Hand-over after the visit, for the design office.

The customer makes accessories for a large computer maker. They need a desktop webcam that looks like a small companion, with two camera eyes in a face, for people who spend the day in video calls. They expect 100,000 a year. The computer maker reopens the price every year, so the factory cost must start at 24 dollars and have little hand work or special bought parts in it.

**What it must do**
- Send a 4K picture through a detachable USB-C cable. The host port gives 5 V and 500 mA; budget 2 W for the camera.
- Sit on screens 6 to 30 mm thick, stand on a desk, or screw to a 1/4-20 UNC tripod.
- Look down by at least 20°, turn to either side, and stay where it is put.
- Hear a speaker in front or at either side.
- Have a playful cover for both lenses that comes off by hand.

**Limits**
- On a desk, upright and covered: 50 mm wide, 55 deep and 80 high, without the cable.
- 75 g with cover and plug.
- Rooms up to 35 °C, all day, silent, with no dust reaching the lenses. Plastic that is touched briefly stays below 77 °C.

**Rough handling**
- A hand presses on the top with 50 N.
- Someone forces whatever grips the screen further than it goes, with 20 N.
- A knock on the top must not break anything.
- Their repair shop must be able to replace a scratched front without harming the housing.

**Our side**
We assemble small electronics and run our own mould shop. Our moulds take four side slides at most and no unscrewing cores. The line is loaded by hand, so each piece should go on in one straight movement.

# The design

**Hands set the loads, not weight**

At 66 g the camera weighs 0.65 N. The real loads are 50 N on the crown, about 0.7 N m at the hinge of whatever grips the screen (20 N from fingers 35 mm away), and knocks. The port gives 5 × 0.5 = 2.5 W and the electronics take 2 W.

**Where it bends, and who moves it**

1. **The user aims it.** Motors for tilt and swivel would have 0.5 W left to run on. They would also add gearheads, drivers and moving wires to a 24 dollar camera. Friction joints do the job, and only the focus is powered.

2. **All electronics sit in the head.** A board in the base would need wires through a tilt and an endless swivel. With everything in the head, no wire crosses a hinge. The head is 42.8 wide, 55.9 high and 22.1 deep. Its 36.8 × 46 board stands parallel to the face. The upright USB-C socket is 8.8 high and sets the space behind the board.

3. **One clip is screen hook, foot and tripod mount.** A top plate with a front lip rests on the screen, and a leg hinged at its rear swings down behind. The lip's rubber is 38.7 ahead of the hinge. The leg's tip meets a 6 mm screen at about 34° of opening and a 30 mm one at about 81°, of 120° available. Folded, the clip is a foot 12.4 high.
   - A sprung jaw would press on the panel all the time, and little force is needed. On a 6 mm screen the weight hangs an estimated 7 mm behind the panel: 0.65 × 7 = 5 N mm.
   - Two standard coiled spring pins hold the leg by friction. At an estimated 7 MPa and a coefficient of 0.25 they give 2 × 0.25 × 7 × π × 2 × 4.2 × 1 = 92 N mm. The surplus takes the cable's pull.
   - In aluminium of the same shape, the roughly 10 g of plastic in plate and leg would gain about 14 g and break the 75 g limit. Both are PC-ABS, cored from below.

4. **Tilt at the front edge, swivel above it.** A ball joint does both, but it also rolls the picture, so every aim needs levelling. A hinged tilt plate lies flush in the top plate and adds no height.
   - It leans 21° forward. The same pins give 2 × 0.25 × 7 × π × 2 × 2.4 × 1 = 53 N mm, against about 6 from the head's weight.
   - At full tilt the centre of mass is an estimated 5.7 ahead of the upright swivel axis. The screen's face is at 10.1, so the camera stays put.
   - The swivel is an acetal turntable clamped by a wave spring. Squeezed 0.75 at 30 N/mm it gives 22 N, and 0.1 × 22 × (5.9 + 5.5) = 25 N mm of friction.

**A head that lets go**

5. **The head snaps onto a stud.** Screwed on, it would pass every knock into the tilt hinge. Instead, a wire hairpin in the head bears on a 35° cone under the stud's dome. Each leg stays spread by 0.3 at 27 N/mm, which draws the head down with 2 × 27 × 0.3 × tan 35° = 11 N. I estimate that the head starts to lift at 0.13 N m, or 2.3 N at the crown. Tilting from there takes (53 + 6) / 59 = 1.0 N, so normal aiming does not unseat it. Two tapered keys stop it turning on the stud.

**Two watts in a closed head**

6. **No vents and no fan.** Vents would let dust reach the lenses. The skin is about 0.0072 m², so at 10 W/m²K it runs 2 / 0.072 = 28 K over the room on average. The task is to spread the heat evenly. A die-cast aluminium spreader takes it from the processor through a soft pad, and passes it through a 26 × 31 pad to the rear panel.

7. **One casting carries both cameras.** A plastic bracket would locate them but hold their heat. The aluminium carrier takes heat from the sensors and, through four feet, from the board, and its rim runs close inside the shell. The main camera's voice coil moves the lens by 0.3. It gives 0.03 N lasting, against 0.0035 N of lens weight, and the rest works against its return springs.

**Face and ears**

8. **The front lifts off.** Glue would make a scratched window the end of the housing. The face disc carries window, bright ring and lens trim. It lies on a ring of tape, centred by two pegs, and comes off when warmed. Four magnets under it hold the soft cover with an estimated 1.3 N; the cover weighs 0.05 N.

9. **Three microphones, at the crown and both flanks.** Each has a silicone boot that seals it to its port. The three ports and the mount's underside take all four slides of the shell's mould.

**Making 100,000 a year**

- PC-ABS mouldings: body shell, front and rear panels, top plate, leg, tilt plate. Ribs and screw bosses in the shell have 0.7° of draft, and slides core the hinge eyes.
- Other mouldings: acetal cradle, polycarbonate face disc and light guide, chromed ABS ring, soft PVC cover.
- Castings in A380: carrier and spreader, with 1.5 to 3° on their main walls.
- Metal: stamped shield can, lens plate, lens rings and thrust washer; cold-headed stud and pin caps; bent music-wire hairpin.
- The tripod thread is a turned brass insert, because our moulds cannot unscrew a core.
- Rubber and film: die-cut pads, tapes and gaskets; pressed boots and grip pad.
- Bought: camera modules, processor, connectors, microphones, glass, magnets, wave spring, screws and pins. The hinge pins are ISO 8751, from any supplier.

**Putting it together**

1. Solder the board, add meshes, boots and processor pad, and set the carrier on it by two dowels.
2. Snap the rear panel into the shell from behind. From the front, slide in the hairpin, rear pad, spreader and board, and drive four screws.
3. Glue in the cameras and press their flex plugs home. Snap on the front panel, drive its two screws and add the magnets.
4. Build the face separately, with its tape on the back, and press it on.
5. Fit the tripod insert and the rubber pads, and join leg and top plate with two pins. Build the swivel on the tilt plate along one axis, join it to the top plate with two more, then press in four caps.
6. Snap the head onto the stud and plug in the cable.
7. Set four magnets in the cover and weld on its backing.

For service, the head pulls off the clip and the warmed face lifts off. Deeper repair is harder: the front panel's two hooks have square barbs, so opening it may cost a panel.

**Check against the brief**

- Factory cost: not costed, so the 24 dollars are not shown. Parts and hand work must be priced before release. Hand-set joints, standard pins and moulded structure serve it.
- Size: met. 42.8 wide of 50, 47 deep of 55 with the cover on, 69 high of 80.
- Mass: met on the estimate, 66 g of 75.
- Supply: met, 2 / 5 = 0.4 A of 0.5.
- 4K picture: to be tested. The camera module gives 4K, but the video processor must pass it on over USB. The socket's 16 contacts carry USB 2.0 only: 480 Mbit/s is under four uncompressed 4K frames a second at 16 bits a pixel, so the processor must compress them. Its data sheet has to confirm this before the board is released.
- Screens of 6 to 30 mm: met by geometry. The grip is friction alone, so its life needs testing.
- Tripod thread: met, 1/4-20 UNC in 6.1 of brass.
- Turn: met, a full circle. Tilt: drawn at 21° for the 20° asked, but not shown yet. The stop's heels reach only 2.95 below the tilt axis, where 1° is 2.95 × 0.0175 = 0.05. Our mould shop must trim them after the first mouldings, and the angle is to be measured. Staying put rests on estimated friction and is to be tested.
- Standing on a desk: not shown at full tilt. The sole pads end 8 ahead of the swivel axis. At 25° of tilt the weight would be 7.3 ahead, and the cover's 0.05 N, some 20 ahead of the rest, brings it about 0.05 × 20 / 0.65 = 1.5 further forward. At 8.8 the camera would rock 0.2 onto its lip. Stopping at 21° keeps the tilting 46 g back by 2.15, and so the whole by 2.15 × 46 / 60 = 1.6: the weight is 5.7 ahead, or 7.2 with the cover on. With the cable pulled out as well it comes close to 8, and each degree too many adds 1.6 / 4 = 0.4. The sum must be redone with weighed parts; past 8, the leg's sole and its pads must reach further forward.
- Hearing to the front and sides: to be tested.
- Cover: met in layout, 36.5 across over a 32.1 window; its pull is to be tested.
- Surface below 77 °C: to be tested. The warmest spot is estimated at 35 K over the room, so 70 °C.
- All day at 35 °C: open. The sensors are estimated at 37 K over the room, so 72 °C, to be checked against the camera modules' ratings.
- Silent and dust-free: no fan or vents; the gaskets are to be tested.
- 50 N on the crown: to be tested. The turntable sees only (50 + 22) / 101 = 0.7 MPa.
- 20 N near the leg's tip: to be tested. The stop takes 0.7 / 0.002 = 350 N on 18 mm², or 19 MPa.
- Knock on top: to be tested. The head should leave first, at an estimated 0.2 N m. The test must include its fall from a screen.
- Replaceable front: to be tested. In a 35 °C room the skin averages 35 + 28 = 63 °C, so we must choose a tape that holds there and lets go only when hotter.
- Four slides, no unscrewing: met, with no slide to spare on the shell.
- Straight assembly movements: missed at the two cameras, whose flex plugs take a second press; met elsewhere, apart from driving the screws. A plug fixed under each camera would go home with it, but makes the module a special bought part and needs a hole in the seat that cools it. Can the line live with one extra press per camera?

The model that follows has the loose flex tails. I hold its release for the answer on the plugs, because a no would change the carrier's die.

design.py (build123d, millimetres) builds the pieces and their assembly, and ends with product, the parts list, where each made piece names the folder of its shop programs. Its other words: bodies: what moves as one, the first standing still; joins: how the copies of a body hold; joints: a tree, each at 0 in the pose drawn; holds_by: the pair that keeps a setting, or hand, or load; lifted: off the floor for this move; flexible: thin and springy; stops: copies that meet at the end of a range; cables: drawn only; order: each copy with the way it comes from, and how far; show: about six seconds of the product at work; stands: false if it is held, hung or bolted down; mounted: what a wall, door or bench holds; beside: lies by the product; yearly: how many are made in a year; spec: the ratings, loads, sizes and flows of such a product; drives: what moves each axis; tools: tool points with their payload. Part 1 of 2:

FILE: design.py
"""Pieces of the head have x to the right, y up and z out of the face, from the middle of the head's widest line.
Pieces of the clip have x to the right, y to the rear and z up, from the desk under the swivel."""
import math
from functools import cache

from build123d import *


# ---- Head: an oval of four arcs, with a barrel-shaped side
HEAD_W, HEAD_H, HEAD_D, END_R = 42.8, 55.9, 22.1, 21.0
END_Y = HEAD_H / 2 - END_R
BULGE = HEAD_W / 2 - END_R
FLANK_X = (END_Y**2 - BULGE**2) / (2 * BULGE)
BLEND = math.atan2(END_Y, FLANK_X)  # where the ends run into the flanks
RING_TOP = 10.8
BACK = RING_TOP - HEAD_D
DRAFT = 0.7  # hidden walls, ribs and bosses
FIT = 0.1  # play a side where a moulding locates another piece, and under a hook
PRESS = 0.08  # oversize of a knurled seat; the knurl's crests stand 0.3 over it and are not drawn

# Body shell, as (inset from the outline, z)
FRONT_SHOULDER, FRONT_LIP = (1.6, 7.0), (2.5, 7.65)
REAR_SHOULDER, REAR_LIP = (2.95, -10.95), (3.45, BACK)
WAIST = (2.65, -4.5)
FLANGE_IN, FLANGE_Z, REAR_T = 4.7, -8.6, 1.4
REAR_IN, REAR_SEAT = BACK + REAR_T, 3.9  # the floor of the rear panel's recess, and its inset there
BOSS_X, BOSS_Y, BOSS_D, BOSS_TOP = 11.0, 17.6, 3.0, -4.0
RIB_T = 1.25  # ribs behind the gloss are 0.6 of its wall at most
SCREW_D, SCREW_L, PANEL_SCREW_L, PILOT_D, CLEAR_D = 1.4, 7.0, 4.0, 1.1, 1.7
PANEL_PITCH, PANEL_PILOT_D = 0.3, 1.25  # the two panel screws are trilobular M1.4, and roll their thread in the cast carrier
PORT_D, PORT_Z, PORT_ANGLES = 1.0, -4.3, (0, 90, 180)  # microphone ports in the crown and both flanks
PORT_SEAT_R, PORT_SEAT_W, MESH_D, MESH_T = 18.2, 4.2, 2.6, 0.1
HOOK_W, HOOK_T, BARB, BARB_L = 2.4, 1.15, 0.53, 1.0
REAR_HOOK_X, REAR_HOOK_Y, CATCH_Z = 14.9, 12.0, -4.4
FRONT_HOOK_X, FRONT_HOOK_Y = 15.6, -10.0

# Front panel and face
FACE_Y = END_Y
PANEL_EDGE, PANEL_SHOULDER, PANEL_CROWN = (FRONT_LIP[0] + FIT, 7.65), (3.8, 9.15), (14.0, 10.0)
WELL_Z, WELL_T, CHIN_Z = 6.9, 1.2, 8.0  # the floor under the face disc, and the roof of the hollow below it
RING_D, RING_GAP, RING_CROWN, WINDOW_D, FIELD_D = 34.3, 0.18, 0.35, 32.1, 27.7
WINDOW_T, TAPE_T, RING_FOOT = 0.7, 0.2, 8.2
DISC_FOOT, DISC_BORE = WELL_Z + TAPE_T, 30.2  # the face lies on a ring of tape, and lifts off it when warmed
PEG_X, PEG_Y, PEG_D, PEG_FOOT = 10.8, 9.2, 1.4, 5.3  # two pegs centre and clock the face before the lenses enter it
SPIGOT_L, SNUG = 0.4, 0.04  # the carrier's two bosses centre the front panel; play a side at these and at the pegs
DISC_TOP = RING_TOP - 0.2 - WINDOW_T - TAPE_T
FIELD_Z, DISC_UNDER = 9.35, 8.25
RIBS, RIB_H, RIB_FROM, RIB_TO = 120, 0.15, 5.8, 13.6
EYE_X = 7.3
ISLAND_H, ISLAND_STEPS, ISLAND_STEP = 12.4, 4, 0.2
ISLAND_Z, ISLAND_T = 8.5, 1.15
LENS_PLATE_H, LENS_PLATE_T = 11.0, 0.4
EYE_RING_D, EYE_RING_BORE, EYE_RING_T, EYE_HOLE_D = 8.2, 6.7, 0.3, 5.9
LIGHT_W, LIGHT_H, LIGHT_DROP = 3.6, 0.9, 9.9
GUIDE_T, GUIDE_FOOT, GUIDE_FLANGE = 1.8, -0.5, (5.6, 1.0)
PANEL_SCREW_Y = 13.3
MAGNET_D, MAGNET_T, MAGNET_X, MAGNET_Y = 4.0, 2.0, 5.6, 11.0
MAGNET_Z = DISC_UNDER - 2 * FIT - MAGNET_T

# Cameras and their die-cast carrier. It spreads their heat, and by its feet the board's, to the front half of the shell, as the spreader does to the back:
# at the full 1.9 W the sensors run about 37 K over the room, and the skin 24 K, 35 K at its warmest
LENS_Z, MAIN_NOSE_D, MAIN_GLASS_D, HELPER_NOSE_D, HELPER_GLASS_D = 8.3, 5.1, 2.6, 5.3, 2.3
MAIN_W, HELPER_W, CAMERA_TOP, FOCUS = 10.0, 8.0, 6.0, 0.3
DECK_Z, DECK_T, DECK_INSET, HELPER_SEAT = 0.0, 1.2, WAIST[0] + 0.1, 2.0
NEST_TOP, NEST_T, FLANK_TOP, FLANK_T, FLANK_END = 3.6, 1.5, 5.4, 1.45, -18.0  # the rim runs close inside the shell, down to that y
OUTER_DRAFT, INNER_DRAFT, ROOT_R = 1.5, 3.0, 0.5  # of the castings
PILOT_FOOT = WELL_Z - PANEL_SCREW_L - 0.3
MAIN_SEAT = DECK_Z + DECK_T
GASKET_D, GASKET_BORE, GASKET_T = 12.2, 6.2, 2.0
FOOT_D, FOOT_T = 5.0, 1.0
DOWELS, DOWEL_D = ((-15.6, 0.5), (15.6, -3.5)), 1.4
POST_X, POST_Y = 7.0, -17.5

# Main board and what stands on it
BOARD_INSET, BOARD_T, BOARD_FRONT, BOARD_FOOT = 3.0, 1.0, -1.5, -21.0
BOARD_REAR = BOARD_FRONT - BOARD_T
USB_Y = -17.0
USB_SHELL, USB_MOUTH, USB_TONGUE, USB_DEPTH = (8.94, 3.16), (8.34, 2.56), (6.69, 0.7), 6.2  # USB Type-C receptacle
USB_LEGS, USB_PEGS, USB_LEG_HOLE = (4.8, 4.3), 7.5, 0.7
CHIP_AT, CHIP_W, CHIP_T = (0.8, 5.0), 8.0, 0.9
CAN_Y, CAN_W, CAN_L, CAN_H, CAN_T, CAN_WINDOW, CAN_GAP, CAN_RELIEF = 5.0, 23.4, 15.6, 1.6, 0.3, 8.6, 4.0, 0.5
PLUG_Y, PLUG_H, PLUG_PITCH, MAIN_WAYS, HELPER_WAYS = -3.8, 1.0, 0.4, 15, 7
MIC_R, MIC_SIZE = 14.8, (3.76, 4.72, 1.25)
BOOT_W, BOOT_H, BOOT_WALL, BOOT_NOSE_W, BOOT_SQUEEZE, BOOT_STRETCH, DUCT_D = 6.3, 3.1, 0.8, 3.6, 0.3, 1.06, 1.3
LED_SIZE = (1.6, 0.8, 0.6)
SINK_FACE, SINK_W, SINK_FOOT = -7.1, 26.6, -14.0
PAD_W, CHIP_PAD_T, PAD_SQUEEZE = 8.0, 1.0, 0.25
REAR_PAD, REAR_PAD_Y, REAR_PAD_T, REAR_PAD_CORNER = (26.0, 31.0), 2.2, 1.5, 8.0  # leads the spreader's heat into the rear panel
SINK_REAR = REAR_IN + REAR_PAD_T - PAD_SQUEEZE

# Snap mount: a wire hairpin in the head, 27 N/mm a leg, bears on a cone under the stud's dome.
# It takes about 17 N to press the head on; it stays in its saddle up to 0.13 N m; 28 N of pull or 0.2 N m takes it off, before the clip is overloaded.
# The legs' tips are free; spread 0.5 over the dome, the bend bears 1280 MPa, 57 % of the music wire's strength
SOCKET_FLOOR, WIRE_D, LOOP_R, SOCKET_FRONT = -24.3, 1.0, 2.3, WELL_Z - 0.2
LOOP_Y = -REAR_IN - FIT - WIRE_D / 2 - LOOP_R  # from the stud back to the middle of the hairpin's bend
THROAT_D, JAW_SPREAD = 2.6, 0.3  # between the legs when free, and how far each stays spread on the stud
CHANNEL_W, CHANNEL_H, CHANNEL_SLIT, CHANNEL_END = 6.0, 1.15, 1.6, 3.6  # the hairpin's way in the shell
STUD_D, STUD_NECK_D, STUD_CONE = 3.6, 2.6, 35  # both flanks of the neck are cones, so that no edge hooks in the shell
STUD_PLAY, STUD_LAND, STUD_MOUTH = 0.25, 1.0, 5.2  # the shell's hole flares below a short land, so that the head can rock off
KEY_D, KEY_X, KEY_Y, KEY_H, KEY_TAPER = 2.2, 5.5, 2.6, 2.3, 12  # two tapered keys enter before the hairpin meets the stud, and seat without play
KEY_RISE = 0.9  # of the head's underside at the keys, over its lowest point
GATE_X, GATE = 3.65, (1.3, 1.4)  # the shell's gate is cut off on a pad that the cradle hides

# ---- Clip: a top plate with a lip, a leg hinged at its rear, and a tilt plate that carries the swivel
CLIP_W, CLIP_L, CLIP_FRONT = 35.0, 45.0, -13.4
CLIP_REAR = CLIP_FRONT + CLIP_L
LEG_T, PLATE_T, LIP_T, LIP_H, TILT_T, KNUCKLE_W = 5.8, 5.6, 2.3, 12.2, 4.4, 20.0
RUBBER_T, LEG_Z, JAW_GAP, PLAY = 1.0, 0.4, 0.6, 0.2
LEG_TOP = LEG_Z + LEG_T
PLATE_Z = LEG_TOP + JAW_GAP
PLATE_TOP = PLATE_Z + PLATE_T
HINGE = (CLIP_REAR - 0.1 - LEG_T / 2, LEG_Z + LEG_T / 2)  # y, z
TILT = (CLIP_FRONT + TILT_T / 2, PLATE_TOP - TILT_T / 2)
OPEN, NOD = 120, 21  # ranges of the clip hinge and of the tilt, which ends while the weight still lies over the pads
LEG_TIP, LEG_ROUND, TILT_END, WINDOW_END = -9.4, 2.2, 12.0, 25.7
LEG_WINDOW = (4.0, 21.6)  # from and to in y, between the leg's two prongs; the bridge behind it carries the stop
SILL_Z, SILL_FOOT = PLATE_TOP - TILT_T - 0.3, LEG_TOP - 0.1  # the lip's top between the rails, and the foot of its bevel
WALL, SKIRT_T, LUG_W, TONGUE_W = 1.5, 1.8, 4.6, 10.0
STOP_REACH, HEEL_W, HEEL_L = 2.6, 4.0, 2.95  # at full tilt two heels meet the edge of the window's floor; from the tilt axis
# Light coiled spring pins press on their eyes with 7 MPa: about 0.09 N m of friction at the leg, and 0.05 at the tilt
PIN_D, PIN_L, PIN_BORE = 2.2, 10.0, 1.7  # ISO 8751 2 x 10 at its free size
EYE_D, EYE_RELIEF = 2.0, 1.8  # the hole of ISO 8751; a pin stays with its longer eye
PIN_CAP_D, PIN_CAP_L, PIN_CAP_DOME = 2.03, 1.9, 0.4  # a knurled, domed plug shuts each eye
PIN_X = CLIP_W / 2 - PIN_CAP_L - FIT
RAIL_X = (CLIP_W + KNUCKLE_W) / 4 + PLAY / 2
RAIL_PAD, RAIL_PAD_Y, SOLE_Y = (5.2, 34.0), 6.1, 9.0  # the same strip lies under the top plate's rails and under the leg's prongs
CORE_W, CORE_PITCH, CORE_Y = 3.8, 7.5, 8.0  # four pockets under each strip
TIP_CORE_X = 8.2  # two more beside the tripod insert, round, since this bridge bears the pull of the tripod's screw
LIP_PAD, LIP_PAD_Z, PAD_CORNER = (29.0, 5.2), 3.5, 1.0
GRIP_W, GRIP_PROUD, GRIP_FOOT, GRIP_END = 19.0, 0.4, 3.5, -5.6  # the pad wraps the leg's tip, from that z to that y
TRIPOD_D, TRIPOD_PITCH = 6.35, 1.27  # 1/4-20 UNC tripod thread (ISO 1222)
INSERT_D, INSERT_FLANGE, INSERT_Y = 8.6, (9.8, 0.8), -2.5
INSERT_L = LEG_TOP - FIT  # it ends just short of the sole pads' faces, so that a tripod seats on it and does not bend the leg
CRADLE, CRADLE_CORNER, CRADLE_RIM = (16.0, 15.0), 1.5, 1.8
SEAT_Z = PLATE_TOP + 0.5  # the head's lowest point
CRADLE_Z, TABLE_D, RELIEF_D, FLOOR_T, HUB_D, COLLAR = PLATE_TOP - 0.8, 14.6, 9.2, 1.25, 9.0, (5.6, 0.6)
# The wave washer clamps the swivel with 22 N: 0.025 N m of friction, greased, and 0.16 N m before the cradle lifts.
# After WAVE_STOP the thrust washer meets a shoulder, so the spring never bears more than 27 N (950 MPa)
WAVE_D, WAVE_BORE, WAVE_T, WAVE_TURNS, WAVE_FREE, WAVE_GAP, WAVE_STOP = 12.5, 9.5, 0.2, 3, 1.85, 1.1, 0.15
WASHER_D, WASHER_T, LUG_D, LUG_X = 14.0, 0.5, 1.4, 3.2  # two lugs of the hub turn the washer, so that the screw bears no torque
BOLT_D, BOLT_PITCH, BOLT_L, BOLT_HEAD = 2.0, 0.4, 3.0, (4.0, 1.6)  # ISO 7045 M2 x 3
BOLT_TAPPED, BOLT_DRILLED = 3.3, 4.6
STUD_FOOT = CRADLE_Z - FLOOR_T - WAVE_GAP
WASHER_Z = STUD_FOOT - WASHER_T
COVER_D, COVER_T, COVER_Z = 16.4, 0.25, WASHER_Z - BOLT_HEAD[1] - FIT
HEAD_Z = SEAT_Z + HEAD_H / 2
SOCKET_Z = HEAD_Z + SOCKET_FLOOR + WIRE_D / 2
CONE = math.radians(STUD_CONE)
NECK_TO = SOCKET_Z + WIRE_D / 2 * math.sin(CONE) + ((STUD_D - THROAT_D - WIRE_D * (1 - math.cos(CONE))) / 2 - JAW_SPREAD) / math.tan(CONE)
NECK_ROOT_R = 0.5
NECK_FLANK = (STUD_D - STUD_NECK_D) / 2 + NECK_ROOT_R * (1 / math.cos(CONE) - 1)  # the depth at which the two cones would meet
NECK_Z = NECK_TO - NECK_FLANK / math.tan(CONE)
DOME_FROM = NECK_TO + 0.15  # a short land lies between neck and dome
DOME_R, POINT_D, POINT_CONE = 1.0, 0.6, 45  # the dome runs out in a point, which centres the loose hairpin before it spreads it
POINT = math.radians(POINT_CONE)
POINT_FOOT = (STUD_D / 2 - DOME_R * (1 - math.cos(POINT)), DOME_FROM + DOME_R * math.sin(POINT))  # radius, z
STUD_TOP = POINT_FOOT[1] + (POINT_FOOT[0] - POINT_D / 2) / math.tan(POINT)

# ---- Privacy cap and cable
CAP_D, CAP_T, CAP_RELIEF, EAR_D, EAR_AT, EAR_STEP = 36.5, 3.5, 0.8, 10.4, (14.6, 13.7), 0.5
BACKING_D, BACKING_T, CAP_HOLLOW_D = 34.0, 0.4, 30.4  # a welded backing shuts the magnets in
CAP_Y = 57.0
PLUG_BODY, CABLE_D = (11.5, 6.0, 14.0), 3.5  # within the 12.35 x 6.5 of a USB Type-C plug

UP = (Align.CENTER, Align.CENTER, Align.MIN)
DOWN = (Align.CENTER, Align.CENTER, Align.MAX)
BOSSES = [(sx * BOSS_X, sy * BOSS_Y) for sx in (-1, 1) for sy in (-1, 1)]
BOSS_PLACES = [Location((x, y, 0), (0, 0, math.degrees(math.atan2(y - math.copysign(END_Y, y), x)))) for x, y in BOSSES]  # x points at the wall
PORT_PLACES = [Location((0, FACE_Y, 0), (0, 0, a)) for a in PORT_ANGLES]
PANEL_SCREWS = [(0, FACE_Y + s * PANEL_SCREW_Y) for s in (-1, 1)]
PEGS = [(-PEG_X, PEG_Y), (PEG_X, -PEG_Y)]
MAGNETS = [(sx * MAGNET_X, sy * MAGNET_Y) for sx in (-1, 1) for sy in (-1, 1)]
USB_FEET = [(sx * x / 2, y / 2) for sx in (-1, 1) for x, y in (USB_LEGS, (USB_LEGS[0], -USB_LEGS[1]), (USB_PEGS, 0))]
LIGHT_Y = FACE_Y - LIGHT_DROP
# The plane square to the outline in which a section is drawn as (inset, z)
RIM = Plane((END_R * math.cos(BLEND), END_Y + END_R * math.sin(BLEND), 0), x_dir=(-math.cos(BLEND), -math.sin(BLEND), 0), z_dir=(-math.sin(BLEND), math.cos(BLEND), 0))


def lean(height, degrees=DRAFT):
    return height * math.tan(math.radians(degrees))


def drafted(sketch, height, degrees=DRAFT):
    """The faces of a level sketch, raised by height (sunk, if negative), narrowing as they go (widening, if degrees is negative)."""
    solids = []
    for face in sketch.faces():
        prism = Solid.extrude(face, (0, 0, height))
        walls = [f for f in prism.faces() if abs(f.normal_at().Z) < 0.5]
        solids.append(prism.draft(walls, Plane(face.center(), z_dir=(0, 0, height)), degrees))
    return solids


def outline(inset=0.0):
    """The head's oval, drawn in by inset."""
    x, y = (END_R - inset) * math.cos(BLEND), END_Y + (END_R - inset) * math.sin(BLEND)
    w, h = HEAD_W / 2 - inset, HEAD_H / 2 - inset
    spots = [(x, y), (0, h), (-x, y), (-w, 0), (-x, -y), (0, -h), (x, -y), (w, 0), (x, y)]
    return Wire([Edge.make_three_point_arc(*spots[k:k + 3]) for k in (0, 2, 4, 6)])


def oval(inset=0.0):
    return Face(outline(inset))


@cache
def barrel(inset=0.0):
    """The head's side as a solid ring, its skin drawn in by inset."""
    with BuildPart() as ring:
        with BuildSketch(RIM):
            with BuildLine():
                front = TangentArc((inset, 0), (FRONT_SHOULDER[0] + inset, FRONT_SHOULDER[1]), tangent=(0, 1))
                rear = TangentArc((inset, 0), (REAR_SHOULDER[0] + inset, REAR_SHOULDER[1]), tangent=(0, -1))
                Polyline(front @ 1, (12, FRONT_SHOULDER[1]), (12, REAR_SHOULDER[1]), rear @ 1)
            make_face()
        sweep(path=outline(), is_frenet=True)
    return ring.part


def hook(x, y, root, catch):
    """A snap hook from z = root, its outer face at x and its barb outward, latching at z = catch."""
    out, way = math.copysign(1, x), math.copysign(1, catch - root)
    slope, tip = lean(abs(catch - root)), catch + way * BARB_L
    section = [(slope, root), (0, catch), (BARB, catch), (BARB, catch + way * 0.15), (-0.05, tip), (-HOOK_T + 0.1, tip), (-HOOK_T, root)]
    with BuildPart() as arm:
        with BuildSketch(Plane.XZ.offset(-y)):
            Polygon(*[(x + out * u, z) for u, z in section], align=None)
        extrude(amount=HOOK_W, both=True)
        with BuildSketch(Plane.XY.offset(root)), Locations((x, y)):
            Rectangle(6, HOOK_W)
        extrude(amount=tip - root, taper=DRAFT, mode=Mode.INTERSECT)
    return arm.part


# ======================================================================== head: shells

def boss_slots(width, z):
    """Four slots, each from a board screw outward to the wall."""
    with BuildSketch(Plane.XY.offset(z)) as slots:
        with Locations(*BOSS_PLACES), Locations((2.5, 0)):
            SlotCenterToCenter(5, width)
    return slots.sketch


def channel():
    """The hairpin's way along the foot of the shell, and the slit between the two lips over it."""
    with BuildPart() as way:
        with BuildSketch(Plane.XY.offset(REAR_IN)), Locations((0, SOCKET_FLOOR - lean(REAR_IN))):
            Rectangle(CHANNEL_W, CHANNEL_H - 0.1, align=(Align.CENTER, Align.MIN))
            Rectangle(CHANNEL_SLIT, 4, align=(Align.CENTER, Align.MIN))
        extrude(amount=WELL_Z - REAR_IN, taper=-DRAFT)
    return way.part


def shell_fittings():
    """Bosses, port seats, catches and the housing of the mount socket, as they stand inside the shell."""
    with BuildPart() as inside:
        with BuildSketch(Plane.XY.offset(FLANGE_Z), mode=Mode.PRIVATE) as bosses, Locations(*BOSS_PLACES):
            Circle(BOSS_D / 2 + lean(BOSS_TOP - FLANGE_Z))
            Rectangle(5, RIB_T, align=(Align.MIN, Align.CENTER))
        add(drafted(bosses.sketch, BOSS_TOP - FLANGE_Z))
        add(drafted(bosses.sketch, REAR_IN - FLANGE_Z))
        for place in PORT_PLACES:
            with BuildSketch(Plane(place) * Plane.XZ.location):
                Polygon((PORT_SEAT_R - lean(PORT_Z - FLANGE_Z), FLANGE_Z), (22, FLANGE_Z), (22, BOARD_REAR + 0.6), (PORT_SEAT_R + 0.6, BOARD_REAR + 0.6),
                        (PORT_SEAT_R + lean(BOARD_REAR - 0.5 - PORT_Z), BOARD_REAR - 0.5), align=None)
            extrude(amount=PORT_SEAT_W / 2, both=True)
        with BuildSketch(Plane.XY.offset(REAR_IN)), GridLocations(2 * (REAR_HOOK_X + FIT + 3), 2 * REAR_HOOK_Y, 2, 2):
            Rectangle(6, RIB_T)
        extrude(amount=CATCH_Z - REAR_IN, taper=DRAFT)
        with BuildSketch(Plane.XY.offset(FLANGE_Z), mode=Mode.PRIVATE) as housing, Locations((0, SOCKET_FLOOR)):
            Rectangle(CHANNEL_W + 2 * RIB_T + 0.6, 2 * (CHANNEL_H + WALL + 0.2))
        add(drafted(housing.sketch, CHANNEL_END - FLANGE_Z))
        add(drafted(housing.sketch, REAR_IN - FLANGE_Z))
        add(barrel(0.7), mode=Mode.INTERSECT)
    return inside.part


def key_hole(length):
    """The hole for one of the cradle's keys, drawn out sideways to length; z points into the shell, from its skin."""
    with BuildPart() as hole:
        with BuildSketch(Plane.XY.offset(-0.6), mode=Mode.PRIVATE) as mouth:
            width = KEY_D + 2 * lean(0.6, KEY_TAPER)
            SlotCenterToCenter(length, width) if length else Circle(width / 2)
        add(drafted(mouth.sketch, KEY_H + 1.4, KEY_TAPER))
        extrude(mouth.sketch, amount=-30)
    return hole.part


def shell_cores():
    """The three microphone ports, the stud's hole, and a round hole and a slot for the two keys."""
    with BuildPart() as cores:
        for place in PORT_PLACES:
            with Locations(place * Location((PORT_SEAT_R - 0.5, 0, PORT_Z), (0, 90, 0))):
                Cylinder(PORT_D / 2, 30, align=UP)
        bore, mouth, skin = STUD_D / 2 + STUD_PLAY, STUD_MOUTH / 2, -HEAD_H / 2 - SOCKET_FLOOR
        with BuildSketch(), Locations((0, SOCKET_FLOOR)):
            Polygon((0, 3.2), (0, -30), (mouth, -30), (mouth, skin), (bore, -STUD_LAND), (bore - 0.08, 3.2), align=None)
        revolve(axis=Axis.Y)
        for side, length in ((-1, 0), (1, 0.4)):
            with Locations(Location((side * KEY_X, KEY_RISE - HEAD_H / 2, -KEY_Y), (-90, 0, 0))):
                add(key_hole(length))
    return cores.part


@cache
def make_body_shell():
    with BuildPart() as shell:
        with BuildSketch(RIM):
            with BuildLine():
                front = TangentArc((0, 0), FRONT_SHOULDER, tangent=(0, 1))
                TangentArc(FRONT_SHOULDER, FRONT_LIP, tangent=front % 1)
                wall = Line(FRONT_LIP, WAIST)
                cove = TangentArc(WAIST, (3.5, FLANGE_Z), tangent=wall % 1)
                Polyline(cove @ 1, (FLANGE_IN, FLANGE_Z), (FLANGE_IN, REAR_IN), (REAR_SEAT, REAR_IN), (REAR_SEAT - 0.05, BACK), REAR_LIP)
                rear = TangentArc((0, 0), REAR_SHOULDER, tangent=(0, -1))
                TangentArc(REAR_SHOULDER, REAR_LIP, tangent=rear % 1)
            make_face()
        sweep(path=outline(), is_frenet=True)
        add(shell_fittings())
        add(channel(), mode=Mode.SUBTRACT)
        with Locations(Plane.XY.offset(BOSS_TOP)), Locations(*BOSSES):
            CounterSinkHole(PILOT_D / 2, PILOT_D / 2 + 0.2, depth=4.3, counter_sink_angle=90)
        with Locations((GATE_X, -HEAD_H / 2, 0)):
            Box(GATE[0], 1, GATE[1], align=(Align.CENTER, Align.MIN, Align.CENTER))
        add(shell_cores(), mode=Mode.SUBTRACT)
        with Locations((0, REAR_SEAT - HEAD_H / 2, REAR_IN)):
            Box(3, 0.7, REAR_T, align=DOWN, mode=Mode.SUBTRACT)  # room for the rear panel's gate mark
    return shell.part


@cache
def make_rear_panel():
    with BuildPart() as panel:
        extrude(Pos(0, 0, BACK) * oval(REAR_SEAT + FIT), amount=REAR_T, dir=(0, 0, 1))
        fillet(panel.edges().group_by(Axis.Z)[0], 0.3)
        with BuildSketch(Plane.XY.offset(REAR_IN)), Locations((0, USB_Y)):
            SlotOverall(USB_SHELL[0] + 2.7, USB_SHELL[1] + 2.7)
        extrude(amount=1.6, taper=2)  # a collar backs the socket against a pull on the plug
        with BuildSketch(Plane.XY.offset(BACK)), Locations((0, USB_Y)):
            SlotOverall(USB_SHELL[0] + 0.3, USB_SHELL[1] + 0.3)
        extrude(amount=4, taper=-DRAFT, mode=Mode.SUBTRACT)
        chamfer(panel.faces().sort_by(Axis.Z)[-1].inner_wires()[0].edges(), 0.45)
        add([hook(sx * REAR_HOOK_X, sy * REAR_HOOK_Y, REAR_IN, CATCH_Z + FIT) for sx in (-1, 1) for sy in (-1, 1)])
    return panel.part


def panel_openings():
    """The ways through the front panel's well, for the lenses and the light guide."""
    with BuildSketch() as ways:
        with Locations((0, FACE_Y)):
            RectangleRounded(2 * EYE_X + GASKET_D + 0.6, GASKET_D + 0.6, 3)
        with Locations((0, LIGHT_Y)):
            RectangleRounded(LIGHT_W + 0.6, GUIDE_T + 0.6, 0.4)
    return ways.sketch


def pilots(spots, d):
    """A round hole and a slot in line with it, for two pins of diameter d."""
    (x, y), (u, v) = spots
    with BuildSketch() as holes:
        with Locations((x, y)):
            Circle(d / 2 + SNUG)
        with Locations((u, v)):
            SlotCenterToCenter(0.4, d + 2 * SNUG, rotation=math.degrees(math.atan2(v - y, u - x)))
    return holes.sketch


def gate_relief():
    """A notch from behind in the foot of the well, for the gate marks of the face disc and the bright ring."""
    with BuildPart() as notch, Locations((0, FACE_Y - RING_D / 2 - 0.5, WELL_Z - WELL_T)):
        Box(3, 2, RING_FOOT + 0.8 - WELL_Z + WELL_T, align=UP)
    return notch.part


@cache
def make_front_panel():
    well_r = RING_D / 2 + RING_GAP
    with BuildPart() as panel:
        with BuildSketch(RIM):
            with BuildLine():
                dome = TangentArc(PANEL_CROWN, PANEL_SHOULDER, tangent=(-1, 0))
                TangentArc(PANEL_SHOULDER, PANEL_EDGE, tangent=dome % 1)
                Polyline(PANEL_EDGE, (PANEL_EDGE[0] + 0.05, WELL_Z), (PANEL_CROWN[0], WELL_Z), PANEL_CROWN)
            make_face()
        sweep(path=outline(), is_frenet=True)
        extrude(Pos(0, 0, WELL_Z) * oval(PANEL_CROWN[0]), amount=PANEL_CROWN[1] - WELL_Z, dir=(0, 0, 1))
        with BuildSketch(Plane.XY.offset(WELL_Z)) as chin:
            add(oval(PANEL_SHOULDER[0] + 0.2))
            with Locations((0, FACE_Y)):
                Circle(well_r + WELL_T, mode=Mode.SUBTRACT)
            with Locations((0, FRONT_HOOK_Y + HOOK_W)):
                Rectangle(HEAD_W, HEAD_H, align=(Align.CENTER, Align.MIN), mode=Mode.SUBTRACT)
            with Locations((-FRONT_HOOK_X - 1.5, FRONT_HOOK_Y + 1), (FRONT_HOOK_X + 1.5, FRONT_HOOK_Y + 1)):
                Rectangle(3 + 2 * HOOK_T + 0.4, HOOK_W + 2.4, mode=Mode.SUBTRACT)
        extrude(amount=CHIN_Z - WELL_Z, mode=Mode.SUBTRACT)
        with Locations((0, FACE_Y, WELL_Z)):
            Cone(well_r + 0.7, well_r + 0.8, WELL_T, align=DOWN)
            Cone(well_r, well_r + lean(4), 4, align=UP, mode=Mode.SUBTRACT)
        with Locations((0, FACE_Y, MAGNET_Z)), Locations(*MAGNETS):
            with Locations((0, 0, -1)):
                Cylinder(MAGNET_D / 2 + 1, 1, align=UP)
            Cylinder(MAGNET_D / 2 + FIT, 1, align=UP, mode=Mode.SUBTRACT)
        extrude(Pos(0, 0, WELL_Z) * panel_openings(), amount=-WELL_T, mode=Mode.SUBTRACT)
        extrude(Pos(0, FACE_Y, WELL_Z) * pilots(PEGS, PEG_D), amount=-WELL_T, mode=Mode.SUBTRACT)
        extrude(Pos(0, 0, WELL_Z - WELL_T) * pilots(PANEL_SCREWS, BOSS_D), amount=SPIGOT_L, mode=Mode.SUBTRACT)
        add(gate_relief(), mode=Mode.SUBTRACT)
        with Locations(Plane.XY.offset(WELL_Z)), Locations(*PANEL_SCREWS):
            Hole(CLEAR_D / 2, WELL_T)
        add([hook(s * FRONT_HOOK_X, FRONT_HOOK_Y, WELL_Z, DECK_Z - FIT) for s in (-1, 1)])
    return panel.part


# ======================================================================== head: the face, about the middle of the ring

def face_rib():
    """One of the ribs, which widen and rise from the middle outward."""
    half = 0.3 * 2 * math.pi / RIBS
    section = [(-half, 0), (half, 0), (half / 3, RIB_H / RIB_TO), (-half / 3, RIB_H / RIB_TO)]
    with BuildPart() as rib:
        ConvexPolyhedron([(r, r * u, FIELD_Z + r * v) for r in (RIB_FROM, RIB_TO) for u, v in section], align=None)
    return rib.part


@cache
def make_face_disc():
    rim, foot = WINDOW_D / 2, RING_D / 2
    with BuildPart() as disc:
        with BuildSketch(Plane.XZ):
            Polygon((0, DISC_UNDER), (DISC_BORE / 2 - 0.05, DISC_UNDER), (DISC_BORE / 2, DISC_FOOT), (foot, DISC_FOOT), (foot, RING_FOOT), (rim, RING_FOOT), (rim, DISC_TOP),
                    (FIELD_D / 2, DISC_TOP), (FIELD_D / 2, FIELD_Z), (0, FIELD_Z), align=None)
        revolve(axis=Axis.Z)
        with Locations(Plane.XY.offset(DISC_FOOT)), Locations(*PEGS):
            Cylinder(PEG_D / 2 + 0.5, DISC_UNDER - DISC_FOOT, align=UP)
            Cylinder(PEG_D / 2, DISC_FOOT - PEG_FOOT, align=DOWN)
        chamfer(disc.edges().group_by(Axis.Z)[0], 0.35)
        with BuildSketch(Plane.XY.offset(DISC_UNDER)):
            SlotCenterToCenter(2 * EYE_X, ISLAND_H + 1)
        extrude(amount=ISLAND_Z - ISLAND_T - DISC_UNDER)
        with PolarLocations(0, RIBS):
            add(face_rib())
        with BuildPart(mode=Mode.SUBTRACT):
            for step in range(ISLAND_STEPS):
                floor = ISLAND_Z if step == ISLAND_STEPS - 1 else FIELD_Z - 0.12 * (step + 1)
                with BuildSketch(Plane.XY.offset(floor)):
                    SlotCenterToCenter(2 * EYE_X, ISLAND_H - 2 * step * ISLAND_STEP)
                extrude(amount=DISC_TOP - floor)
        with Locations((-EYE_X, 0, ISLAND_Z), (EYE_X, 0, ISLAND_Z)):
            CounterSinkHole(EYE_HOLE_D / 2, EYE_HOLE_D / 2 + 0.25, depth=ISLAND_T, counter_sink_angle=90)
            with Locations((0, 0, -ISLAND_T)):
                Cone(EYE_HOLE_D / 2 + 0.3, EYE_HOLE_D / 2, 0.3, align=UP, mode=Mode.SUBTRACT)
        with BuildSketch(Plane.XY.offset(DISC_UNDER)), Locations((0, -LIGHT_DROP)):
            SlotOverall(LIGHT_W, LIGHT_H)
        extrude(amount=DISC_TOP - DISC_UNDER, mode=Mode.SUBTRACT)
    return disc.part


@cache
def make_bright_ring():
    inner, outer = WINDOW_D / 2 + FIT, RING_D / 2
    with BuildPart() as ring:
        with BuildSketch(Plane.XZ):
            with BuildLine():
                crown = ThreePointArc((inner, RING_TOP - RING_CROWN), ((inner + outer) / 2, RING_TOP), (outer - 0.03, RING_TOP - RING_CROWN))
                Polyline(crown @ 1, (outer, RING_FOOT), (inner + 0.03, RING_FOOT), crown @ 0)
            make_face()
        revolve(axis=Axis.Z)
    return ring.part


def annulus(outer, bore, thickness):
    with BuildPart() as ring:
        Cylinder(outer / 2, thickness, align=UP)
        if bore:
            Hole(bore / 2)
    return ring.part


def make_window():
    with BuildPart() as pane:
        Cylinder(WINDOW_D / 2, WINDOW_T, align=UP)
        chamfer(pane.edges().group_by(Axis.Z)[-1], 0.1)
    return pane.part


def make_window_tape():
    return annulus(WINDOW_D, FIELD_D, TAPE_T)


def make_face_tape():
    return annulus(RING_D, DISC_BORE, TAPE_T)


def make_lens_plate():
    with BuildPart() as plate:
        with BuildSketch():
            SlotCenterToCenter(2 * EYE_X, LENS_PLATE_H)
            with GridLocations(2 * EYE_X, 0, 2, 1):
                Circle(EYE_RING_BORE / 2, mode=Mode.SUBTRACT)
        extrude(amount=LENS_PLATE_T)
    return plate.part


def make_lens_ring():
    return annulus(EYE_RING_D, EYE_RING_BORE, EYE_RING_T)


def make_light_guide():
    with BuildPart() as guide:
        with Locations((0, 0, GUIDE_FOOT)):
            Box(LIGHT_W, GUIDE_T, DISC_UNDER - GUIDE_FOOT, align=UP)
        chamfer(guide.edges().group_by(Axis.Z)[0], 0.3)
        with Locations((0, 0, DISC_UNDER)):
            Box(GUIDE_FLANGE[0], GUIDE_T, GUIDE_FLANGE[1], align=DOWN)
        with BuildSketch(Plane.XY.offset(DISC_UNDER)):
            SlotOverall(LIGHT_W - 2 * FIT, LIGHT_H - 0.15)
        extrude(amount=FIELD_Z + RIB_H - DISC_UNDER)
    return guide.part


def make_lens_gasket():
    return annulus(GASKET_D, GASKET_BORE, GASKET_T)


def make_magnet():
    with BuildPart() as magnet:
        Cylinder(MAGNET_D / 2, MAGNET_T, align=UP)
        chamfer(magnet.edges().filter_by(GeomType.CIRCLE), 0.15)
    return magnet.part


# ======================================================================== head: cameras

def board_outline(inset):
    """The oval, cut flat above the mount socket."""
    with BuildSketch() as shape:
        add(oval(inset))
        with Locations((0, BOARD_FOOT)):
            Rectangle(HEAD_W, HEAD_H, align=(Align.CENTER, Align.MAX), mode=Mode.SUBTRACT)
        fillet(shape.vertices().group_by(Axis.Y)[0], 2)
    return shape.sketch


CAMERAS = ((-EYE_X, MAIN_W, MAIN_SEAT, MAIN_WAYS), (EYE_X, HELPER_W, HELPER_SEAT, HELPER_WAYS))


@cache
def carrier_casting():
    """The carrier as cast, before its six holes are drilled."""
    with BuildPart() as carrier:
        add(drafted(Pos(0, 0, DECK_Z) * board_outline(DECK_INSET), FLANK_TOP - DECK_Z, OUTER_DRAFT))
        with BuildSketch(Plane.XY.offset(MAIN_SEAT), mode=Mode.PRIVATE) as tray:
            add(oval(DECK_INSET + FLANK_T))
            with Locations((0, FLANK_END)):
                Rectangle(HEAD_W, HEAD_H, align=(Align.CENTER, Align.MAX))
        with BuildPart(mode=Mode.SUBTRACT) as hollow:
            add(drafted(tray.sketch, FLANK_TOP, -INNER_DRAFT))
            fillet(hollow.edges().group_by(Axis.Z)[0], ROOT_R)
        for x, width, seat, ways in CAMERAS:
            with BuildSketch(Plane.XY.offset(MAIN_SEAT)), Locations((x, FACE_Y)):
                RectangleRounded(width + 2 * NEST_T, width + 2 * NEST_T, NEST_T)
            extrude(amount=NEST_TOP - MAIN_SEAT, taper=INNER_DRAFT)
            fillet(carrier.edges(Select.LAST).group_by(Axis.Z)[0], ROOT_R)
            with BuildSketch(Plane.XY.offset(seat)), Locations((x, FACE_Y)):
                Rectangle(width + 2 * FIT, width + 2 * FIT)
            extrude(amount=NEST_TOP, taper=-INNER_DRAFT, mode=Mode.SUBTRACT)
        with BuildSketch(Plane.XY.offset(DECK_Z), mode=Mode.PRIVATE) as ways_through:  # for the flex tails and their plugs, the light guide and two hooks
            for x, width, seat, ways in CAMERAS:
                with Locations((x, PLUG_Y)):
                    Rectangle(ways * PLUG_PITCH + 1.6, FACE_Y - width / 2 + 0.5 - PLUG_Y, align=(Align.CENTER, Align.MIN))
                    RectangleRounded(ways * PLUG_PITCH + 2.6, 5, 0.8)
            with Locations((0, LIGHT_Y)):
                RectangleRounded(LIGHT_W + 0.4, GUIDE_T + 0.4, 0.3)
            with Locations((0, FRONT_HOOK_Y)), GridLocations(2 * (FRONT_HOOK_X + FIT) - HOOK_W, 0, 2, 1):
                Rectangle(HOOK_W, HOOK_W + 0.4)
        add(drafted(ways_through.sketch, NEST_TOP - DECK_Z, -INNER_DRAFT), mode=Mode.SUBTRACT)
        with Locations(Plane.XY.offset(DECK_Z)):
            with Locations(*BOSSES):
                Cone(FOOT_D / 2 - 0.3, FOOT_D / 2, DECK_Z - BOARD_FRONT, align=DOWN)
            with Locations(*DOWELS):
                Cone(DOWEL_D / 2 - 0.1, DOWEL_D / 2 + 0.05, DECK_Z - BOARD_REAR, align=DOWN)
        with Locations(Plane.XY.offset(MAIN_SEAT)):
            with Locations(*BOSSES), Locations((0, 0, ROOT_R)):
                Cone(1.4, 1.5, MAIN_SEAT + ROOT_R - BOARD_FRONT - FOOT_T, align=DOWN, mode=Mode.SUBTRACT)
            with Locations(*PANEL_SCREWS):
                Cone(BOSS_D / 2 + 0.4, BOSS_D / 2 + 0.2, WELL_Z - WELL_T - MAIN_SEAT, align=UP)
                with Locations((0, 0, WELL_Z - WELL_T - MAIN_SEAT)):
                    Cone(BOSS_D / 2, BOSS_D / 2 - 0.15, SPIGOT_L, align=UP)
            with Locations((-POST_X, POST_Y), (POST_X, POST_Y)):
                Cone(1.2, 0.85, CHIN_Z - MAIN_SEAT, align=UP)
    return carrier.part


@cache
def make_camera_carrier():
    with BuildPart() as carrier:
        add(carrier_casting())
        with Locations(Plane.XY.offset(MAIN_SEAT)), Locations(*BOSSES):
            Hole(CLEAR_D / 2)
        with Locations(Plane.XY.offset(PILOT_FOOT)), Locations(*PANEL_SCREWS):
            Cylinder(PANEL_PILOT_D / 2, PANEL_SCREW_L, align=UP, mode=Mode.SUBTRACT)
    return carrier.part


LENS_REST, LENS_ROOF = 1.7, CAMERA_TOP - MAIN_SEAT - 0.3  # the base and the can stop the lens carrier


def make_main_camera():
    """Sensor board, base and can of the autofocus module, with the sensor on its floor."""
    with BuildPart() as module:
        Box(MAIN_W, MAIN_W, 0.6, align=UP)
        with BuildSketch(Plane.XY.offset(0.6)):
            RectangleRounded(MAIN_W - 0.3, MAIN_W - 0.3, 0.8)
        extrude(amount=CAMERA_TOP - MAIN_SEAT - 0.6)
        fillet(module.edges().group_by(Axis.Z)[-1], 0.25)
        with BuildSketch(Plane.XY.offset(LENS_REST)):
            RectangleRounded(8.0, 8.0, 2.0)
        extrude(amount=LENS_ROOF - LENS_REST, mode=Mode.SUBTRACT)
        with Locations((0, 0, LENS_REST)):
            Cylinder(2.9, 4, align=UP, mode=Mode.SUBTRACT)
            Box(6.8, 4.6, LENS_REST - 0.6, align=DOWN, mode=Mode.SUBTRACT)
        with Locations((0, 0, 0.6)):
            Box(5.6, 3.2, 0.25, align=UP)  # 1/2.8 inch sensor
    return module.part


def make_main_lens():
    """The coil carrier with its stepped lens barrel."""
    front, shoulder, nose = LENS_Z - MAIN_SEAT, LENS_ROOF - FOCUS, MAIN_NOSE_D / 2
    with BuildPart() as lens:
        with BuildSketch(Plane.XY.offset(LENS_REST)):
            RectangleRounded(7.9, 7.9, 1.95)
        extrude(amount=shoulder - LENS_REST)
        with BuildSketch(Plane.XZ):
            Polygon((0, shoulder), (nose, shoulder), (nose, front - 0.15), (nose - 0.15, front), (1.85, front), (1.5, front - 0.35), (MAIN_GLASS_D / 2, front - 0.35),
                    (MAIN_GLASS_D / 2, front - 1), (0, front - 1), align=None)
        revolve(axis=Axis.Z)
    return lens.part


def make_helper_camera():
    """The fixed-focus module, with its smooth cone."""
    front, top, nose = LENS_Z - HELPER_SEAT, CAMERA_TOP - HELPER_SEAT, HELPER_NOSE_D / 2
    with BuildPart() as module:
        Box(HELPER_W, HELPER_W, 0.6, align=UP)
        with BuildSketch(Plane.XY.offset(0.6)):
            RectangleRounded(HELPER_W - 0.3, HELPER_W - 0.3, 0.6)
        extrude(amount=top - 0.6)
        with BuildSketch(Plane.XZ):
            Polygon((0, top), (nose, top), (nose, front), (nose - 0.15, front), (HELPER_GLASS_D / 2, front - 0.55), (HELPER_GLASS_D / 2, front - 1), (0, front - 1), align=None)
        revolve(axis=Axis.Z)
    return module.part


def front_glass(d):
    with BuildPart() as glass:
        with BuildSketch(Plane.XZ):
            with BuildLine():
                TangentArc((0, 0.7), (d / 2, 0.4), tangent=(1, 0))
                Polyline((d / 2, 0.4), (d / 2, 0), (0, 0), (0, 0.7))
            make_face()
        revolve(axis=Axis.Z)
    return glass.part


def make_main_glass():
    return front_glass(MAIN_GLASS_D)


def make_helper_glass():
    return front_glass(HELPER_GLASS_D)


def flex(width, seat, ways):
    """A camera's flex tail, stiffener and plug, from the middle of the module's back."""
    y, z, start, row = PLUG_Y - FACE_Y, BOARD_FRONT + PLUG_H - seat, -width / 2, ways * PLUG_PITCH
    with BuildPart() as tail:
        with BuildSketch(Plane.YZ):
            with BuildLine():
                for lift in (0, 0.15):
                    Bezier((start, 0.2 + lift), (start - 2, 0.2 + lift), (y + 3.8, z + lift), (y + 1.8, z + lift))
                Line((start, 0.2), (start, 0.35))
                Line((y + 1.8, z), (y + 1.8, z + 0.15))
            make_face()
        extrude(amount=row / 2 + 0.4, both=True)
        with Locations((0, y, z)):
            Box(row + 2, 3.6, 0.35, align=UP)
            Box(row + 1, 1.6, 0.6, align=DOWN)
    return tail.part


def make_main_flex():
    return flex(MAIN_W, MAIN_SEAT, MAIN_WAYS)


def make_helper_flex():
    return flex(HELPER_W, HELPER_SEAT, HELPER_WAYS)


def flex_socket(ways):
    row = ways * PLUG_PITCH
    with BuildPart() as socket:
        Box(row + 2.6, 2.6, PLUG_H, align=UP)
        with Locations((0, 0, PLUG_H)):
            Box(row + 1, 1.6, 0.7, align=DOWN, mode=Mode.SUBTRACT)
    return socket.part


def make_main_socket():
    return flex_socket(MAIN_WAYS)


def make_helper_socket():
    return flex_socket(HELPER_WAYS)


# ======================================================================== head: board and cooling

def make_main_board():
    """The bare board, its processor side up; x is the head's -x."""
    with BuildPart() as board:
        extrude(board_outline(BOARD_INSET), amount=BOARD_T, dir=(0, 0, 1))
        with Locations(*BOSSES):
            Hole(CLEAR_D / 2)
        with Locations(*[(-x, y) for x, y in DOWELS]):
            Hole(DOWEL_D / 2 + 0.1)
        with Locations((0, USB_Y)), Locations(*USB_FEET):
            Hole(USB_LEG_HOLE / 2)
    return board.part


def make_usb_socket():
    height = BOARD_REAR - BACK
    with BuildPart() as socket:
        with BuildSketch():
            SlotOverall(*USB_SHELL)
        extrude(amount=height)
        with BuildSketch(Plane.XY.offset(height)):
            SlotOverall(*USB_MOUTH)
        extrude(amount=-USB_DEPTH, mode=Mode.SUBTRACT)
        with Locations((0, 0, height - USB_DEPTH)):
            Box(*USB_TONGUE, 4.45, align=UP)
        with GridLocations(USB_LEGS[0], 0, 2, 1):
            Box(0.8, USB_LEGS[1] + 0.5, 0.5, align=UP)
        with Locations(*USB_FEET):
            Cylinder(0.25, BOARD_T, align=DOWN)
    return socket.part


def block(*size):
    with BuildPart() as body:
        Box(*size, align=UP)
    return body.part


def make_processor():
    return block(CHIP_W, CHIP_W, CHIP_T)


def make_status_led():
    return block(*LED_SIZE)


def make_microphone():
    with BuildPart() as mic:
        Box(*MIC_SIZE, align=UP)
        with Locations((0, 0, MIC_SIZE[2])):
            Hole(0.4, 0.4)
    return mic.part

def boot_duct(length):
    return Solid.make_cylinder(DUCT_D / 2, length, Plane((1.5, 0, BOARD_REAR - PORT_Z), z_dir=(1, 0, 0)))


def make_microphone_boot():
    """Stretched over the microphone, whose mesh it holds down; its duct leads along x to the port."""
    back, nose = MIC_SIZE[0] / 2 + BOOT_WALL, PORT_SEAT_R - MIC_R + BOOT_SQUEEZE
    with BuildPart() as boot:
        with BuildSketch():
            RectangleRounded(2 * back, BOOT_W, 0.6)
            RectangleRounded(nose, BOOT_NOSE_W, 0.4, align=(Align.MIN, Align.CENTER))
        extrude(amount=BOOT_H)
        fillet(boot.edges().group_by(Axis.Z)[-1], 0.3)
        Box(MIC_SIZE[0] / BOOT_STRETCH, MIC_SIZE[1] / BOOT_STRETCH, MIC_SIZE[2], align=UP, mode=Mode.SUBTRACT)
        with BuildSketch(), Locations((0.4, 0)):
            Rectangle(2.4, DUCT_D + 0.2)
        extrude(amount=BOOT_H - 0.6, mode=Mode.SUBTRACT)
        add(boot_duct(nose), mode=Mode.SUBTRACT)
    return boot.part


def make_microphone_mesh():
    return annulus(MESH_D, 0, MESH_T)


def can_lid():
    """Half sizes of the shield's flat lid, inside its bends."""
    return CAN_W / 2 - 2 * CAN_T, CAN_L / 2 - 2 * CAN_T


def make_shield_can():
    """A lid with four skirts; the heat spreader reaches the processor through its window."""
    half_x, half_y = can_lid()
    with BuildPart() as can:
        with BuildSketch(Plane.XY.offset(CAN_H)):
            Rectangle(2 * half_x, 2 * half_y)
            with Locations((-CHIP_AT[0], CHIP_AT[1] - CAN_Y)):
                RectangleRounded(CAN_WINDOW, CAN_WINDOW, 0.6, mode=Mode.SUBTRACT)
        extrude(amount=-CAN_T)
        for turn, reach, span in ((0, half_x, half_y), (90, half_y, half_x), (180, half_x, half_y), (270, half_y, half_x)):
            gap = CAN_GAP / 2 if reach == half_y else 0
            for start, end in ((gap, span - CAN_RELIEF), (CAN_RELIEF - span, -gap)):
                with BuildSketch(Plane(Rotation(0, 0, turn) * Plane.XZ.offset(start).location)):
                    with Locations((reach, CAN_H - 2 * CAN_T)):
                        Circle(2 * CAN_T)
                        Circle(CAN_T, mode=Mode.SUBTRACT)
                        Rectangle(1, 1, align=Align.MIN, mode=Mode.INTERSECT)
                    with Locations((reach + CAN_T, 0)):
                        Rectangle(CAN_T, CAN_H - 2 * CAN_T, align=Align.MIN)
                extrude(amount=end - start)
    return can.part


def spreader_pockets():
    """Room for the shell's bosses, behind the spreader's four ears."""
    return drafted(boss_slots(BOSS_D + 0.2, BOSS_TOP), SINK_REAR - BOSS_TOP, -4)


@cache
def make_heat_spreader():
    rear, chip_top = SINK_REAR, BOARD_REAR - CHIP_T
    with BuildPart() as sink:
        with BuildSketch(Plane.XY.offset(rear), mode=Mode.PRIVATE) as plate:
            add(oval(FLANGE_IN + PLAY))
            with GridLocations(SINK_W + 6, 2 * (REAR_HOOK_Y - HOOK_W + 8), 2, 2):
                RectangleRounded(6, 16, 1, mode=Mode.SUBTRACT)
            with Locations((0, SINK_FOOT)):
                Rectangle(USB_SHELL[0] + 4, HEAD_H, align=(Align.CENTER, Align.MAX), mode=Mode.SUBTRACT)
            with Locations(*PORT_PLACES), Locations((MIC_R + 1.5, 0)):
                RectangleRounded(9.6, BOOT_W + 1.6, 1, mode=Mode.SUBTRACT)
        add(drafted(plate.sketch, SINK_FACE - rear, 3))
        with BuildSketch(Plane.XY.offset(rear)), Locations(*BOSS_PLACES), Locations((-1.0, 0)):
            RectangleRounded(4.2, 6.6, 1.4)
        extrude(amount=BOARD_REAR - rear, taper=3)
        with BuildSketch(Plane.XY.offset(SINK_FACE)), Locations(CHIP_AT):
            RectangleRounded(PAD_W + 0.4, PAD_W + 0.4, 1)
        extrude(amount=chip_top - CHIP_PAD_T + PAD_SQUEEZE - SINK_FACE, taper=5)
        fillet(sink.edges(Select.LAST).group_by(Axis.Z)[0], ROOT_R)
        add(spreader_pockets(), mode=Mode.SUBTRACT)
        add(drafted(boss_slots(CLEAR_D, BOSS_TOP), BOARD_REAR - BOSS_TOP, -4), mode=Mode.SUBTRACT)
    return sink.part


def rubber_pad(size, thickness=RUBBER_T, corner=PAD_CORNER):
    with BuildPart() as pad:
        with BuildSketch():
            RectangleRounded(*size, corner)
        extrude(amount=thickness)
    return pad.part


def make_processor_pad():
    return rubber_pad((PAD_W, PAD_W), CHIP_PAD_T)


def make_rear_pad():
    return rubber_pad(REAR_PAD, REAR_PAD_T, REAR_PAD_CORNER)


def make_screw(length=SCREW_L, tip_d=0.3, lead=1.1):
    with BuildPart() as screw:
        with BuildSketch(Plane.XZ):
            Polygon((0, -length), (tip_d / 2, -length), (SCREW_D / 2, lead - length), (SCREW_D / 2, 0), (1.35, 0), (1.35, 0.67), (0.95, 1.16), (0, 1.16), align=None)
        revolve(axis=Axis.Z)
        with Locations((0, 0, 0.5)), PolarLocations(0, 2, angular_range=180):
            Box(1.5, 0.35, 1, align=UP, mode=Mode.SUBTRACT)
    return screw.part


def make_panel_screw():
    return make_screw(PANEL_SCREW_L, SCREW_D - PANEL_PITCH, 2 * PANEL_PITCH)


# ======================================================================== mount and swivel

def hairpin():
    """The tip of the hairpin's right leg, where that leg meets the bend, and the degrees by which it leans in."""
    jaw = (THROAT_D + WIRE_D) / 2
    angle = math.asin(LOOP_R / math.hypot(jaw, LOOP_Y)) - math.atan2(jaw, LOOP_Y)
    return (jaw - SOCKET_FRONT * math.tan(angle), -SOCKET_FRONT), (LOOP_R * math.cos(angle), LOOP_Y - LOOP_R * math.sin(angle)), math.degrees(angle)


def make_mount_socket():
    """A hairpin of spring wire in its free shape, lying as in the clip; its legs bear under the stud's dome and draw the shell into the cradle."""
    (x, y), (u, v), _ = hairpin()
    with BuildPart() as socket:
        with BuildLine() as wire:
            leg = Line((x, y), (u, v))
            ThreePointArc((u, v), (0, LOOP_Y + LOOP_R), (-u, v))
            Line((-u, v), (-x, y))
        with BuildSketch(Plane(leg @ 0, z_dir=leg % 0)):
            Circle(WIRE_D / 2)
        sweep(path=wire.wire())
    return socket.part


def stud_shank():
    """The stud from its foot up to the dome, without its neck and its hole: (radius, z)."""
    r, collar = STUD_D / 2, SEAT_Z - FIT
    return [(0, STUD_FOOT), (r - 0.2, STUD_FOOT), (r, STUD_FOOT + 0.3), (r, collar - COLLAR[1]), (COLLAR[0] / 2, collar - COLLAR[1]),
            (COLLAR[0] / 2, collar), (r, collar), (r, DOME_FROM)]


def make_mount_stud():
    r = STUD_D / 2
    with BuildPart() as stud:
        with BuildSketch(Plane.XZ):
            with BuildLine():
                shank = Polyline(*stud_shank())
                dome = TangentArc(shank @ 1, POINT_FOOT, tangent=(0, 1))
                Polyline(dome @ 1, (POINT_D / 2, STUD_TOP), (0, STUD_TOP), (0, STUD_FOOT))
            make_face()
        revolve(axis=Axis.Z)
        with BuildSketch(Plane.XZ) as neck:
            Polygon((r - NECK_FLANK, NECK_Z), (r + NECK_FLANK, 3 * NECK_Z - 2 * NECK_TO), (r + NECK_FLANK, 2 * NECK_TO - NECK_Z), align=None)
            fillet(neck.vertices().sort_by(Axis.X)[0], NECK_ROOT_R)
        revolve(axis=Axis.Z, mode=Mode.SUBTRACT)
        with Locations((0, 0, STUD_FOOT)):
            Cylinder(BOLT_D / 2, BOLT_TAPPED, align=UP, mode=Mode.SUBTRACT)
            Cylinder(0.4 * BOLT_D, BOLT_DRILLED - 0.5, align=UP, mode=Mode.SUBTRACT)
    return stud.part


@cache
def make_cradle():
    """A square pedestal with a saddle and two keys, on a turntable and a hub."""
    with BuildPart() as cradle:
        with BuildSketch(Plane.XY.offset(PLATE_TOP + PLAY)):
            RectangleRounded(*CRADLE, CRADLE_CORNER)
        extrude(amount=CRADLE_RIM - PLAY, taper=1.5)
        with Locations(HEAD):
            add(barrel(), mode=Mode.SUBTRACT)
        with Locations((0, 0, CRADLE_Z)):
            Cylinder(TABLE_D / 2, PLATE_TOP + PLAY - CRADLE_Z, align=UP)
            Cylinder(HUB_D / 2, CRADLE_Z - STUD_FOOT - FIT, align=DOWN)
        chamfer(cradle.edges().group_by(Axis.Z)[0], 0.3)
        with Locations((0, 0, STUD_FOOT + FIT)), GridLocations(2 * LUG_X, 0, 2, 1):
            Cone(LUG_D / 2 - 0.15, LUG_D / 2, 1.4, align=DOWN)
        with Locations((0, KEY_Y, SEAT_Z + KEY_RISE - 0.5)), GridLocations(2 * KEY_X, 0, 2, 1):
            Cone(KEY_D / 2 + lean(0.5, KEY_TAPER), KEY_D / 2 - lean(KEY_H, KEY_TAPER), KEY_H + 0.5, align=UP)
        fillet(cradle.edges().group_by(Axis.Z)[-1], 0.25)
        with Locations((0, 0, SEAT_Z - FIT)):
            Cylinder(RELIEF_D / 2, CRADLE_RIM, align=UP, mode=Mode.SUBTRACT)  # the head bears on the saddle's rim alone
            CounterBoreHole((STUD_D - PRESS) / 2, COLLAR[0] / 2 + 0.1, COLLAR[1])
            with Locations((GATE_X - 0.5, 0)):
                Box(GATE[0] + 1.3, GATE[1] + 0.6, COLLAR[1], align=DOWN, mode=Mode.SUBTRACT)  # room for the shell's gate mark
    return cradle.part


def make_thrust_washer():
    with BuildPart() as washer:
        Cylinder(WASHER_D / 2, WASHER_T, align=UP)
        Hole(BOLT_D / 2 + FIT)
        with GridLocations(2 * LUG_X, 0, 2, 1):
            Hole(LUG_D / 2 + FIT)
    return washer.part


def make_wave_washer():
    pitch = (WAVE_FREE - WAVE_T) / WAVE_TURNS
    with BuildPart() as washer:
        for turn in range(WAVE_TURNS):
            heights = [pitch * (turn + (1 - (-1) ** turn * math.cos(k * math.pi / 4)) / 2) for k in range(32)]
            rims = [Edge.make_spline([Vector(d / 2, 0, z).rotate(Axis.Z, k * 360 / 32) for k, z in enumerate(heights)], periodic=True, parameters=list(range(33)))
                    for d in (WAVE_BORE + 0.04 * (turn % 2), WAVE_D - 0.04 * (turn % 2))]
            extrude(Face.make_surface_from_curves(*rims), amount=WAVE_T, dir=(0, 0, 1))
    return washer.part


def make_swivel_screw():
    with BuildPart() as screw:
        with BuildSketch(Plane.XZ):
            r, (d, h) = BOLT_D / 2, BOLT_HEAD
            Polygon((0, -BOLT_L), (r - 0.24, -BOLT_L), (r, 0.24 - BOLT_L), (r, 0), (d / 2, 0), (d / 2, 0.45 * h), (0.3 * d, h), (0, h), align=None)
        revolve(axis=Axis.Z)
        with Locations((0, 0, 0.7)), PolarLocations(0, 2, angular_range=180):
            Box(2.1, 0.5, 1, align=UP, mode=Mode.SUBTRACT)
    return screw.part


def make_swivel_cover():
    return annulus(COVER_D, 0, COVER_T)


# ======================================================================== clip

def eyes(axis, inner, outer):
    """The two bores of a hinge, from |x| = inner to outer, with a lead-in at the outer end and a clear way to it."""
    with BuildPart() as bores:
        for side in (-1, 1):
            with Locations(Location((side * outer, *axis), (0, side * 90, 0))):
                Cylinder(EYE_D / 2, outer - inner, align=DOWN)
                Cone(EYE_D / 2, EYE_D / 2 + 0.15, 0.3, align=DOWN)
                Cylinder(EYE_D / 2 + 0.15, CLIP_W, align=UP)
    return list(bores.solids())


def tilt_eyes():
    return eyes(TILT, PIN_X - PIN_L - 0.6, KNUCKLE_W / 2 - EYE_RELIEF)


def top_plate_eyes():
    return eyes(TILT, KNUCKLE_W / 2, CLIP_W / 2) + eyes(HINGE, KNUCKLE_W / 2 - LUG_W - 0.2, KNUCKLE_W / 2)


def leg_eyes():
    return eyes(HINGE, KNUCKLE_W / 2, CLIP_W / 2)


def swivel_pocket():
    """The room under the tilt plate's floor: for the thrust washer up to the shoulder that stops it, and for the wave washer above."""
    shoulder = STUD_FOOT + WAVE_STOP
    with BuildPart() as pocket:
        with Locations((0, 0, COVER_Z)):
            Cone(WASHER_D / 2 + 0.3, WASHER_D / 2 + PLAY, shoulder - COVER_Z, align=UP)
        with Locations((0, 0, shoulder)):
            Cylinder(WAVE_D / 2 + PLAY, WAVE_GAP - WAVE_STOP, align=UP)
    return pocket.part
